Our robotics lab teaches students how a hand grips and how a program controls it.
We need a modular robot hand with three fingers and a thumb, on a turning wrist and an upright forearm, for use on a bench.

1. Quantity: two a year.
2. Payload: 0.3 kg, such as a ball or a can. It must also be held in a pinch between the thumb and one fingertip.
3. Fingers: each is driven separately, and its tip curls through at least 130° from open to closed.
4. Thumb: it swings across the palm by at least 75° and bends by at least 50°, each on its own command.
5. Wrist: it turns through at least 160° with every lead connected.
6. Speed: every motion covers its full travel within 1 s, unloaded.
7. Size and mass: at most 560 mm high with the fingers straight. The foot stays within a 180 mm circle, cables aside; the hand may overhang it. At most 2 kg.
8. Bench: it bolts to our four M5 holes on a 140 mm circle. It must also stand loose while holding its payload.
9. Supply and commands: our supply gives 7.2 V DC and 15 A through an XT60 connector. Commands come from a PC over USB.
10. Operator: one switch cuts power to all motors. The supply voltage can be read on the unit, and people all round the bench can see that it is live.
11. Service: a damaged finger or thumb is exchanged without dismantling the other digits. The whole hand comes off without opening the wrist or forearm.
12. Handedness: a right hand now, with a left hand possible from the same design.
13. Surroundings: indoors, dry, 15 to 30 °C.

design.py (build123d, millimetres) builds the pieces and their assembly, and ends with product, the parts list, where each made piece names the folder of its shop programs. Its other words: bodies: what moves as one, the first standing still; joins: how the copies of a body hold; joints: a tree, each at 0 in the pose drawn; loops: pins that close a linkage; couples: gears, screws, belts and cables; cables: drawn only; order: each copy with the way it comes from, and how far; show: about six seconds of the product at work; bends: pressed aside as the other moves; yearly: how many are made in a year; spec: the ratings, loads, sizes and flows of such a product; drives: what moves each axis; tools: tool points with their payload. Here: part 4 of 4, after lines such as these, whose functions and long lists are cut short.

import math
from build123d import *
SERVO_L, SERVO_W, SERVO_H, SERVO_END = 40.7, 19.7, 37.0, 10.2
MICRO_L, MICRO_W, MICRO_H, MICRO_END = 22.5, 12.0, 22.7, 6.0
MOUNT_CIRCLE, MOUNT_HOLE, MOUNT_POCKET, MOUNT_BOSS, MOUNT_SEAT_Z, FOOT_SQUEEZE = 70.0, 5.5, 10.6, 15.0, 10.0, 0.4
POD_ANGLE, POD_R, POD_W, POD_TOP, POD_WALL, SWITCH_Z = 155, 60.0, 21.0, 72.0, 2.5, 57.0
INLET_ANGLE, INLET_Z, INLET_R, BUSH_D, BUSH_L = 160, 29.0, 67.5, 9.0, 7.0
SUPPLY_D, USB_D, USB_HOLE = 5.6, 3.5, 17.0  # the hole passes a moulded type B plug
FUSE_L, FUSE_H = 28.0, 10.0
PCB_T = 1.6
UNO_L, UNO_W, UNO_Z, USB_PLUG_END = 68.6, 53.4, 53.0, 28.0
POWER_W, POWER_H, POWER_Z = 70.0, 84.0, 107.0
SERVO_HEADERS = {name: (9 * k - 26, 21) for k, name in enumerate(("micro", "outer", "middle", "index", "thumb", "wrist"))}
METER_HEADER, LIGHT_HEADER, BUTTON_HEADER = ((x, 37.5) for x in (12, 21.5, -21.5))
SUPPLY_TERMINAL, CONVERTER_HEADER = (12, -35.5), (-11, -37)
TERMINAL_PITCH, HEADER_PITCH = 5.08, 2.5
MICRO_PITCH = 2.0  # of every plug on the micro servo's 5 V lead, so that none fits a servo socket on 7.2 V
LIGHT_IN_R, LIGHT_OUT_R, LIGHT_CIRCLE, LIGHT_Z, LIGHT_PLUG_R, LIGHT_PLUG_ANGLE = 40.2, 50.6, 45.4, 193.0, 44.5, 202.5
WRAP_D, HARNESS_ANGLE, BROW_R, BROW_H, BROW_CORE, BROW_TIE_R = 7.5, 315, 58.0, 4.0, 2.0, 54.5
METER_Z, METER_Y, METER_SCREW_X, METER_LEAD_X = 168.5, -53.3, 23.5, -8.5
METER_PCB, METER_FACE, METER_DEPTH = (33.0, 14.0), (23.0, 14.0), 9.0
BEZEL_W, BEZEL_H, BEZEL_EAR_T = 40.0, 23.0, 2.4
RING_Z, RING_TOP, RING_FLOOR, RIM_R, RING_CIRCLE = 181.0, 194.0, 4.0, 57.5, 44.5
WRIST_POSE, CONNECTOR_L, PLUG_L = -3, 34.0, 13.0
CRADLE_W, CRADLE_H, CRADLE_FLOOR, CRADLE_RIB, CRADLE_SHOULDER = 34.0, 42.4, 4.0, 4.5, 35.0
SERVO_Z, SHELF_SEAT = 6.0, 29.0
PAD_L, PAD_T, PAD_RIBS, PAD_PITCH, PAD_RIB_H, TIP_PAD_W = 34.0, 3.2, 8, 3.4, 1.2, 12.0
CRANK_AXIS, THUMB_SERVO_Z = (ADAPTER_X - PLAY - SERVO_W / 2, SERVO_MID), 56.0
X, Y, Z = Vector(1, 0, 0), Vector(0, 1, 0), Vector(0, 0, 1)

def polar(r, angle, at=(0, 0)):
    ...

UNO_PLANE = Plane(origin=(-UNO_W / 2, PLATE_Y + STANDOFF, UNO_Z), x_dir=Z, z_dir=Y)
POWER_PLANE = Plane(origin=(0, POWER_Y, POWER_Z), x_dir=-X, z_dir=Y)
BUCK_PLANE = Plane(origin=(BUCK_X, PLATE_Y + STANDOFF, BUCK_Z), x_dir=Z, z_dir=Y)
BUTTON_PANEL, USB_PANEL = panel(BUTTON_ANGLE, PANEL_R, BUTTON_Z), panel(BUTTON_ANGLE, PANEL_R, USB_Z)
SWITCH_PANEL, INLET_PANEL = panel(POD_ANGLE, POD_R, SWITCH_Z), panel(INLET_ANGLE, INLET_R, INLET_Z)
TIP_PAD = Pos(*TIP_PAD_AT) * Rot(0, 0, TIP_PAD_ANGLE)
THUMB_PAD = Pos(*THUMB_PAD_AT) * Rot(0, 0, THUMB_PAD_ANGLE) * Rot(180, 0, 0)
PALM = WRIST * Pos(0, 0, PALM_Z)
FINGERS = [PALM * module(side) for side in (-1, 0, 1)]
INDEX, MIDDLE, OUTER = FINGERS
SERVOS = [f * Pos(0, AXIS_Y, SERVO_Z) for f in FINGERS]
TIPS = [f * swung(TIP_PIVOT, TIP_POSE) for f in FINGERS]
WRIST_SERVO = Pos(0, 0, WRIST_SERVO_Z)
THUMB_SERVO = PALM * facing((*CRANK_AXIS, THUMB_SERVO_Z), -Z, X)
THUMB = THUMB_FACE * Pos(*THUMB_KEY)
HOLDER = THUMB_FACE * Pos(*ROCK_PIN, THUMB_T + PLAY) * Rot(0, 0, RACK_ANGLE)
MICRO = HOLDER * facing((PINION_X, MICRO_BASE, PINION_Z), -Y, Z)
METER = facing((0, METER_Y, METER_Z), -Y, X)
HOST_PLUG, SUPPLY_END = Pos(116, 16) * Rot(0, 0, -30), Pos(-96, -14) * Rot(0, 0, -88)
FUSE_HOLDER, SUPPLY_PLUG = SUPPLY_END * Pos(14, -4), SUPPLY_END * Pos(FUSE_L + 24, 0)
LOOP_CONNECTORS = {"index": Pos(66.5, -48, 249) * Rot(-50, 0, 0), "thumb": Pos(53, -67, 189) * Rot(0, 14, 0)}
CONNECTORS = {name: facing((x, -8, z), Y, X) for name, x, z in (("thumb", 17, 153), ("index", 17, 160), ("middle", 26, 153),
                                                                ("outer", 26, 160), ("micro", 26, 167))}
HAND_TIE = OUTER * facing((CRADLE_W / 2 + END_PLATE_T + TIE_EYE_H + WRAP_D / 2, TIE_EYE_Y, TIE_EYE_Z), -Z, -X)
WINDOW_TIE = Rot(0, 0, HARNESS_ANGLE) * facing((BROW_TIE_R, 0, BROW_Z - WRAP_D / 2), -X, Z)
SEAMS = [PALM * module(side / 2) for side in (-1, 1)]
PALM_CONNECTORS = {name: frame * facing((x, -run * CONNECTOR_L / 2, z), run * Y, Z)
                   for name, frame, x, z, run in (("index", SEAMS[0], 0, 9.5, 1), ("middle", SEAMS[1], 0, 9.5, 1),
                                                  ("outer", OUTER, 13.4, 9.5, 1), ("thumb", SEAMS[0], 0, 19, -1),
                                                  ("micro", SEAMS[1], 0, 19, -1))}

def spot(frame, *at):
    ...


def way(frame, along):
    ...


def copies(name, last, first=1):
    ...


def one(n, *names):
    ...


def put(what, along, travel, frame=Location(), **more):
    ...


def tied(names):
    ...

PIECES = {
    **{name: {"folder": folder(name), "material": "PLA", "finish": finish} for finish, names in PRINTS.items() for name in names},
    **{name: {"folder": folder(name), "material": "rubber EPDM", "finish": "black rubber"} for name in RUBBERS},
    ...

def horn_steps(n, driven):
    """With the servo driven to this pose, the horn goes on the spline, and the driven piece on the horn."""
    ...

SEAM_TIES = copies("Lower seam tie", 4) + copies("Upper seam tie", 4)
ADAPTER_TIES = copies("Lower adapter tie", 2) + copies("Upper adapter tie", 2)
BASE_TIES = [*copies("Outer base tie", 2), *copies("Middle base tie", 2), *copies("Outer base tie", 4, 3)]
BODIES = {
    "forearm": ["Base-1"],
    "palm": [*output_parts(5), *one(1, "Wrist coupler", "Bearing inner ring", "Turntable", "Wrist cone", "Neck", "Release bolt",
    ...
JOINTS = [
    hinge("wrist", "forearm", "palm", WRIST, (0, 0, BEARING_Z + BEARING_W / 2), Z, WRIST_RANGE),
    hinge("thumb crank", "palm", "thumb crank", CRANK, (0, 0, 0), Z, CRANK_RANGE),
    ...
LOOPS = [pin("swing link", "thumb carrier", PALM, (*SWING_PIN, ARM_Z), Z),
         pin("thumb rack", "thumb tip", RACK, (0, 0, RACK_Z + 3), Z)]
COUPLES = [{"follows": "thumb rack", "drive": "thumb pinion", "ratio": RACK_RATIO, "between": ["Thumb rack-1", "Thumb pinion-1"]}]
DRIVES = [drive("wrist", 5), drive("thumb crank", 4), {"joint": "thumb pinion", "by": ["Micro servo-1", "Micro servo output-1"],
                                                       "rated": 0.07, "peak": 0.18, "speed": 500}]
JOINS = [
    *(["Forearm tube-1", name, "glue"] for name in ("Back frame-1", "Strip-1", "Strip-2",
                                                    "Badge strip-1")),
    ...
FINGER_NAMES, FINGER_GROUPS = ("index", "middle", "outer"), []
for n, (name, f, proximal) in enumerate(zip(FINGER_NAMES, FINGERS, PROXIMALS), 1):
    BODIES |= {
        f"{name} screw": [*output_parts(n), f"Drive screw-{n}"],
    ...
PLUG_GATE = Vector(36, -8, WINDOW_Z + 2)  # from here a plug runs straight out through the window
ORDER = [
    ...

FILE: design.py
    {"group": "thumb", "steps": [
        {"put": ["Thumb adapter-1"]}, put(one(4, "Servo", "Servo output"), Z, 25), put(copies("Thumb servo screw", 4), Z, 40),
        *horn_steps(4, "@crank and link"),
        put("Swing flexure-1", Z, 40), put("Swing flexure-2", Z, 22), put("Thumb carrier-1", Z, 50), put("Swing pin nut-1", -Z, 8),
        put("Swing pin-1", Z, 30),
        put("Bend flexure-1", Y, 20, PALM), put("Thumb tip-1", Y, 25, PALM), put("Thumb pad-1", Y, 10, THUMB * THUMB_PAD),
        put("@thumb drive", Y, 60, HOLDER), put(["Rock pin-1", "Rack pin-1"], Z, 25, HOLDER)]},
    {"group": "hand", "steps": [
        {"put": ["Neck-1"]}, put("Palm base-1", Z, 10), put(copies("Neck screw", 4), Z, 22),
        *(put(f"@{name} finger", Z, 60, f) for name, f in zip(FINGER_NAMES, FINGERS)), put("Cradle screw-1", -Y, 12, PALM),
        tied(BASE_TIES), put(["Seam wedge-1", "Seam wedge-3"], -Y, 10, PALM), put(["Seam wedge-2", "Seam wedge-4"], Y, 10, PALM),
        tied(SEAM_TIES), *(put(f"Lead connector-{k}", Z, 90, SEAMS[side]) for k, side in ((7, 0), (8, 1), (10, 0))),
        put("Micro lead connector-2", Z, 90, SEAMS[1]), put("Lead connector-9", X, 10, OUTER),
        put("End plate-1", X, 10, OUTER), tied(copies("End plate tie", 3)), tied(["Harness tie-1"]),
        {"put": ["@thumb"], "path": [way(PALM, -4 * Z), way(PALM, -60 * X)]},
        put(copies("Adapter screw", 2), -Z, 20, PALM), tied(ADAPTER_TIES)]},
    put("@hand", Z, 45), put("Release bolt-1", -X, 80, PALM), put(copies("Lead connector", 2), X, 20),
    *({"put": [copy], "path": [way(Location(), PLUG_GATE - place.position), way(Location(), -80 * Y)]}
      for copy, place in zip([*copies("Lead connector", 6, 3), "Micro lead connector-1"], CONNECTORS.values())),
    tied(["Window tie-1"]),
    put(["Host plug-1", "Supply plug-1", "Main fuse-1"], Z, 20),
]

# ================================================================ cables
def via(at, along, frame=Location(), body="forearm"):
    return [body, spot(frame, *at), way(frame, Vector(along).normalized())]


def cable(d, finish, *through):
    return {"d": d, "finish": finish, "through": list(through)}


def servo_lead(*through, pitch=HEADER_PITCH):
    """Brown, red and orange side by side, flat at the header and free of twist from there back."""
    across, before, sides = -X, Vector(through[-1][2]), []
    for *_, along in reversed(through):
        along = Vector(along)
        across, before = across - (before + along) * across.dot(along) / (1 + before.dot(along)), along
        sides.insert(0, across * (WIRE_D if sides else pitch))
    return [cable(WIRE_D, finish, *(beside([point], k * side)[0] for point, side in zip(through, sides)))
            for k, finish in ((-1, BROWN), (0, RED), (1, ORANGE))]


def beside(points, shift):
    return [[body, [round(v, 3) for v in Vector(at) + Vector(shift)], along] for body, at, along in points]


def into_header(at, pin=0.0):
    return via((at[0] + pin * HEADER_PITCH, at[1], PCB_T + 2), -Z, POWER_PLANE.location)


def plugged(at, pin=0.0):
    """A lead's last two points: square to the power board, through its plug and into its header."""
    return [via((at[0] + pin * HEADER_PITCH, at[1], 18), -Z, POWER_PLANE.location), into_header(at, pin)]


def through_plug(place, body="forearm"):
    return [via((0, 0, z), Z, place, body) for z in (0, CONNECTOR_L)]


WIRE_D, CORE_D = 1.3, 2.3  # 0.34 mm2 wire, thin-walled 1.5 mm2 core
RED, DARK, ORANGE, BROWN = "#b8281c plastic", "black plastic", "#e07a2c plastic", "#5c3424 plastic"
# The spiral wrap runs on past both of its ties. Between them it is 210 mm long, and the wrist's ends of travel take 203: nothing slides
LOOP = [via((0, 0, -10), Z, HAND_TIE, "palm"), via((0, 0, 2), Z, HAND_TIE, "palm"), via((71, -6, 276), (0.12, -0.45, -0.88)),
        via((70, -42, 245), (-0.08, -0.85, -0.52)), via((62, -79, 204), (-0.24, 0, -0.97)), via((53, -62, 173), (-0.3, 0.73, -0.6)),
        via((0, 0, -3), Z, WINDOW_TIE), via((0, 0, 19), Z, WINDOW_TIE)]
LANE_Y, RISER_X, LEAD_EXIT = 25.1, CRADLE_W / 2 - 3.6, (0, -SERVO_END, 4)
BIGHT_Y, BIGHT_R, BIGHT_Z = 32.0, 6.0, 103.0


def through_loop(k, name):
    """The k-th of the five leads in the wrap. Its socket's lead hangs in a bight before the power board. It is over 105 mm long, and
    the way to the window is 84 at most: the socket draws right out into the fingers."""
    a, b = polar(1.6, 72 * k)
    points = []
    for point in LOOP:
        along = Vector(point[2])
        across = along.cross(X + Z / 2).normalized()
        points += beside([point], a * across + b * along.cross(across))
    if name in LOOP_CONNECTORS:
        points[slice(2, 4) if name == "index" else slice(4, 5)] = [via((0, 0, z), -Z, LOOP_CONNECTORS[name]) for z in (CONNECTOR_L, 0)]
    header, plug = SERVO_HEADERS[name], CONNECTORS[name]
    x, _, z = plug.position
    lane = min(-header[0], 23)
    bight = [via(((x + lane) / 2, BIGHT_Y + BIGHT_R, z - 14), (lane - x, 0, -25)), via((lane, BIGHT_Y + BIGHT_R, BIGHT_Z), -Z),
             via((lane, BIGHT_Y, BIGHT_Z - BIGHT_R), -Y), via((lane, BIGHT_Y - BIGHT_R, BIGHT_Z), Z),
             via((-header[0], BIGHT_Y - BIGHT_R, POWER_Z + header[1] - 6), Z)]
    return [*points, *through_plug(plug), *bight, *plugged(header)]


def up_and_out(side, z, y):
    """From the back (-1) or front (1) tunnel of the cradles, up beside the last servo and over the end plate."""
    return [via((RISER_X - 6, side * LANE_Y, z), X, OUTER, "palm"), via((RISER_X, side * LANE_Y, z + 6), Z, OUTER, "palm"),
            via((RISER_X, y, CRADLE_SHOULDER - 1), (0, -0.25 * side, 1), OUTER, "palm"),
            via((RISER_X + 7, y / 2 - 3, CRADLE_SHOULDER + 5.5), (1, (2 - y) / 24, 0), OUTER, "palm")]


def tunnel(frames, side, z):
    """Along the back (-1) or front (1) tunnel of these cradles, and into the outer one's."""
    return [*(via((x, side * LANE_Y, z), X, f, "palm") for f in frames for x in (-10, 10)),
            via((-10, side * LANE_Y, z), X, OUTER, "palm")]


def finger_lead(k):
    """From the servo's back through its plug beside it, and on by the front tunnel."""
    name, z = FINGER_NAMES[k], 7.5 + 4 * k
    start = [via(LEAD_EXIT, -Y, SERVOS[k], "palm"), via((6, -LANE_Y, SERVO_Z + LEAD_EXIT[2]), X, FINGERS[k], "palm")]
    onward = [*tunnel(FINGERS[k + 1:2], 1, z), *up_and_out(1, z, -2 - 4 * k)] if k < 2 else up_and_out(1, 11, -10)[1:]
    return servo_lead(*start, *through_plug(PALM_CONNECTORS[name], "palm"), *onward, *through_loop(k, name))


def from_thumb(k, name, *start, pitch=HEADER_PITCH):
    """Down beside the index servo, by the front tunnel to its plug, and on by the back tunnel."""
    y, z, back = LANE_Y - 2 * k, 16 - 4 * k, 13.5 + 3 * k
    front = [via((x, LANE_Y, height), X, f, "palm") for f, x, height in ((INDEX, 10, z), (MIDDLE, -10, 14), (MIDDLE, 10, 16))]
    return servo_lead(*start, via((-RISER_X, y, 32), -Z, INDEX, "palm"), via((-RISER_X, y, z + 6), -Z, INDEX, "palm"),
                      via((6 - RISER_X, y, z), X, INDEX, "palm"), *front[:1 + 2 * k], *through_plug(PALM_CONNECTORS[name], "palm"),
                      *tunnel(FINGERS[k + 1:2], -1, back), *up_and_out(-1, back - 2, -14 - 4 * k), *through_loop(3 + k, name),
                      pitch=pitch)


SWITCH, BUTTON_FACE, INLET, USB = (plane.location for plane in (SWITCH_PANEL, BUTTON_PANEL, INLET_PANEL, USB_PANEL))
SWITCH_TAG, JACKET_END = -POD_WALL - 20, -16.0
METER_WAY = [via((METER_LEAD_X, -METER_PCB[1] / 2, 1), -Y, METER), via((METER_LEAD_X, -BEZEL_H / 2 + 1, 1.3), -Y, METER),
             via((-15, -15.5, 2), -X, METER), via((-33, -8.5, -1), (-0.6, 0.6, -0.5), METER), via((-33, -33, 163), (1, 1, 0)),
             via((-22, 0, 157), (0.1, 1, -0.1)), via((-18, 22, 156), Y), via((-15, 29, 149), (0.4, 0, -1))]
LIGHT_WAY = [via((*polar(LIGHT_PLUG_R, LIGHT_PLUG_ANGLE), LIGHT_Z), -Z),
             via((*polar(LIGHT_PLUG_R, LIGHT_PLUG_ANGLE), RING_Z - 8), -Z), via((-32, 4, 160), (0.3, 1, -0.2)),
             via((-24, 29, 151), (0.3, 0, -1))]
# The wrist servo keeps its whole lead, which hangs in a bight behind the boards: the ring can lie beside the forearm, plugged in
WRIST_WAY = [via(LEAD_EXIT, -Y, WRIST_SERVO), via((0, -27, 146), -Z), via((0, -27, 75), -Z), via((-8, -27, 67), -X),
             via((-16, -27, 75), Z), via((-16, -27, 144), Z), via((-16, -17, 154), Y), via((-16, 18, 154), Y),
             via((-18, 35, 141), -Z)]


def supply_loop(pin):
    """A core's bight in the base, and its way up into the terminal."""
    x = SUPPLY_TERMINAL[0] + pin * TERMINAL_PITCH
    return [via((-x - 14, 42, 22), (0.3, 1, -0.5)), via((-x - 2, 52, 14), (1, 0, -0.3)), via((8 - x, 40, 11), -Y),
            via((-x, 12, 26), (0, -0.1, 1)), via((x, SUPPLY_TERMINAL[1] - 2, PCB_T + 3), Y, POWER_PLANE.location)]


# Rails
#   7.2 V: outside supply of 15 A, XT60 plug, 7.5 A main fuse in the lead beside it, stop switch, terminal J1 of the power board,
#     and a transistor that blocks a reversed supply. All drives at their rating take 5 A. The stop switch cuts every drive.
#   7.2 V, 1.5 A: from that rail through a resettable fuse, for converter, controller (VIN, behind a diode), voltmeter and light board.
#   5 V, 3 A: the converter, set before it goes in, for the micro servo alone.
# Loads; the power board is a shield on the controller's four sockets, so no wire runs between the two
#   Outer, middle and index finger, thumb and wrist servos: 0.9 A rated, 2.5 A at stall, driver and potentiometer inside; flat leads
#     to J3 to J7 on 7.2 V, each behind a resettable fuse that holds 1.1 A and trips at 2 A; pulses from D3 to D7, current to A1 to A5.
#   Micro servo: 0.27 A rated, 0.7 A at stall; flat lead to J2 on 5 V, behind one that holds 0.5 A and trips at 1 A; pulses from D2,
#     current to A0. The five leads of the hand share the spiral wrap outside the wrist.
#   The controller stops a digit where its current reaches the set grip, at most the rated one, and so holds a grip without a stall.
#   Grip button: two wires to J8, and from there to D8 and GND. Commands: USB cable.
CABLES = [
    cable(WRAP_D, "#dcb0a2 plastic", *LOOP),
    *(wire for k in range(3) for wire in finger_lead(k)),
    *from_thumb(0, "thumb", via(LEAD_EXIT, -Y, THUMB_SERVO, "palm"),
                via((CRANK_AXIS[0] + 6, LANE_Y + 0.5, THUMB_SERVO_Z - 4), X, PALM, "palm")),
    # The micro servo's lead lies in a bight over the thumb's post, which keeps it slack with the thumb opposed and straight
    *from_thumb(1, "micro", via((0, -MICRO_END, 4), -Y, MICRO, "servo holder"),
                via((-66, 50, 59), (0.2, 1, 0), PALM, "thumb carrier"), via((-53, 62, 58), X, PALM, "palm"),
                via((-40, 51, 57), -Y, PALM, "palm"), via((-56, 31, 51), (0, -1, -0.5), PALM, "palm"), pitch=MICRO_PITCH),
    *servo_lead(*WRIST_WAY, *plugged(SERVO_HEADERS["wrist"])),
    # supply: the jacket is gripped by its bush, and the live core goes through fuse and stop switch; the loops let the boards draw out
    cable(CORE_D, RED, via((0, -3.6, 4), -X, SUPPLY_PLUG), via((FUSE_L, 0, FUSE_H / 2), -X, FUSE_HOLDER)),
    cable(CORE_D, RED, via((0, 0, FUSE_H / 2), -X, FUSE_HOLDER), via((0, -1.2, 4), -X, SUPPLY_END)),
    cable(CORE_D, DARK, via((0, 3.6, 4), -X, SUPPLY_PLUG), via((14, 3.6, 3), -X, SUPPLY_END), via((0, 1.2, 4), -X, SUPPLY_END)),
    cable(SUPPLY_D, "#b9b5b0 plastic", via((0, 0, 4), -X, SUPPLY_END), via((-90, 22, 17), (0.5, 0.65, 0.65)),
          via((0, 0, 4), -Z, INLET), via((0, 0, JACKET_END), -Z, INLET)),
    cable(CORE_D, RED, via((0, 1.2, JACKET_END), -Z, INLET), via((0, -16.5, SWITCH_TAG - 11.5), Y, SWITCH),
          via((0, -5, SWITCH_TAG), Z, SWITCH)),
    cable(CORE_D, RED, via((0, 5, SWITCH_TAG), -Z, SWITCH), via((-23, 20, 48), (0, 0.5, -1)), *supply_loop(-0.5)),
    cable(CORE_D, DARK, via((0, -1.2, JACKET_END), -Z, INLET), via((-35, 24, 24), (0.4, 1, -0.2)), *supply_loop(0.5)),
    # converter: in at its top, and 5 V back from its foot
    *(cable(WIRE_D, finish, via((x, y, PCB_T), Z, BUCK_PLANE.location), via((x + 8, y + 3, 25), (1, 0.4, 0.5), BUCK_PLANE.location),
            via((CONVERTER_HEADER[0] + pin * HEADER_PITCH, CONVERTER_HEADER[1] - 7, 19), Y, POWER_PLANE.location),
            into_header(CONVERTER_HEADER, pin))
      for finish, x, y, pin in ((RED, 19.5, -8.5, 1.5), (DARK, 19.5, 8.5, 0.5), (DARK, -19.5, 8.5, -0.5), (RED, -19.5, -8.5, -1.5))),
    # grip button, and USB with a loop in the base
    *(cable(WIRE_D, DARK, via((6 * pin, 0, -25), -Z, BUTTON_FACE), via((6 * pin, 5, -30), Y, BUTTON_FACE),
            via((BUTTON_HEADER[0] + pin * HEADER_PITCH, BUTTON_HEADER[1] - 8, 25), Y, POWER_PLANE.location),
            *plugged(BUTTON_HEADER, pin)) for pin in (-0.5, 0.5)),
    cable(USB_D, "white plastic", via((-USB_PLUG_END, 38.1, PCB_T + 5.5), -X, UNO_PLANE.location),
          via((11, 10, 11), Y), via((10, 34, 11), Y), via((25, 49, 12), X), via((42, 30, 14), -Y),
          via((26, 14, 24), (-1, 0, 0.6)),
          via((14, 21, 44), (0, 0.4, 1)), via((0, 0, -BUSH_L - 4), Z, USB), via((0, 0, 5), Z, USB),
          via((50, 55, 60), (1, -0.35, -0.05)), via((91, 25, 28), (0.45, -0.15, -1)), via((0, 0, 4), X, HOST_PLUG)),
    # voltmeter and light board
    *(cable(WIRE_D, finish, *beside(way_in, (pin * 1.4, 0, pin * 1.4)), *plugged(header, pin))
      for way_in, header in ((METER_WAY, METER_HEADER), (LIGHT_WAY, LIGHT_HEADER)) for finish, pin in ((RED, -0.5), (DARK, 0.5))),
]

product = {
    "name": "Modular four-fingered robot hand on a turning wrist",
    "yearly": 2,
    "pieces": PIECES,
    "bodies": BODIES,
    "joins": JOINS,
    "joints": JOINTS,
    "loops": LOOPS,
    "couples": COUPLES,
    "bends": [["Swing flexure-2", "Thumb adapter-1"]],
    "drives": DRIVES,
    "tools": [{"on": "Fingertip pad-2", "at": spot(TIPS[1] * TIP_PAD, PAD_L / 2, PAD_T, 0), "payload_kg": 0.3}],
    "cables": CABLES,
    "order": ORDER,
    "show": [
        {"light": True, "seconds": 0.3},
        {"move": {"index screw": -25, "middle screw": -25, "outer screw": -25, "thumb crank": 0, "wrist": 20}, "seconds": 0.6},
        {"move": {"outer screw": 150, "middle screw": 150, "index screw": 150, "thumb crank": 0, "wrist": 40}, "seconds": 1.2},
        {"move": {"outer screw": 0, "middle screw": 0, "index screw": 0, "thumb crank": 135}, "seconds": 1.1},
        {"move": {"index screw": 45, "middle screw": 80, "outer screw": 80, "thumb crank": 135, "thumb pinion": 70},
         "seconds": 0.8},
        {"move": {"thumb crank": 135, "wrist": -60}, "seconds": 1.2},
        {"move": {"index screw": 0, "middle screw": 0, "outer screw": 0, "thumb pinion": 0, "thumb crank": 0, "wrist": 0},
         "seconds": 1.2},
    ],
    "spec": {"grams": 1600, "volts": 7.2, "mates": [["Base-1", f"PCD {2 * MOUNT_CIRCLE:g}"]]},
}
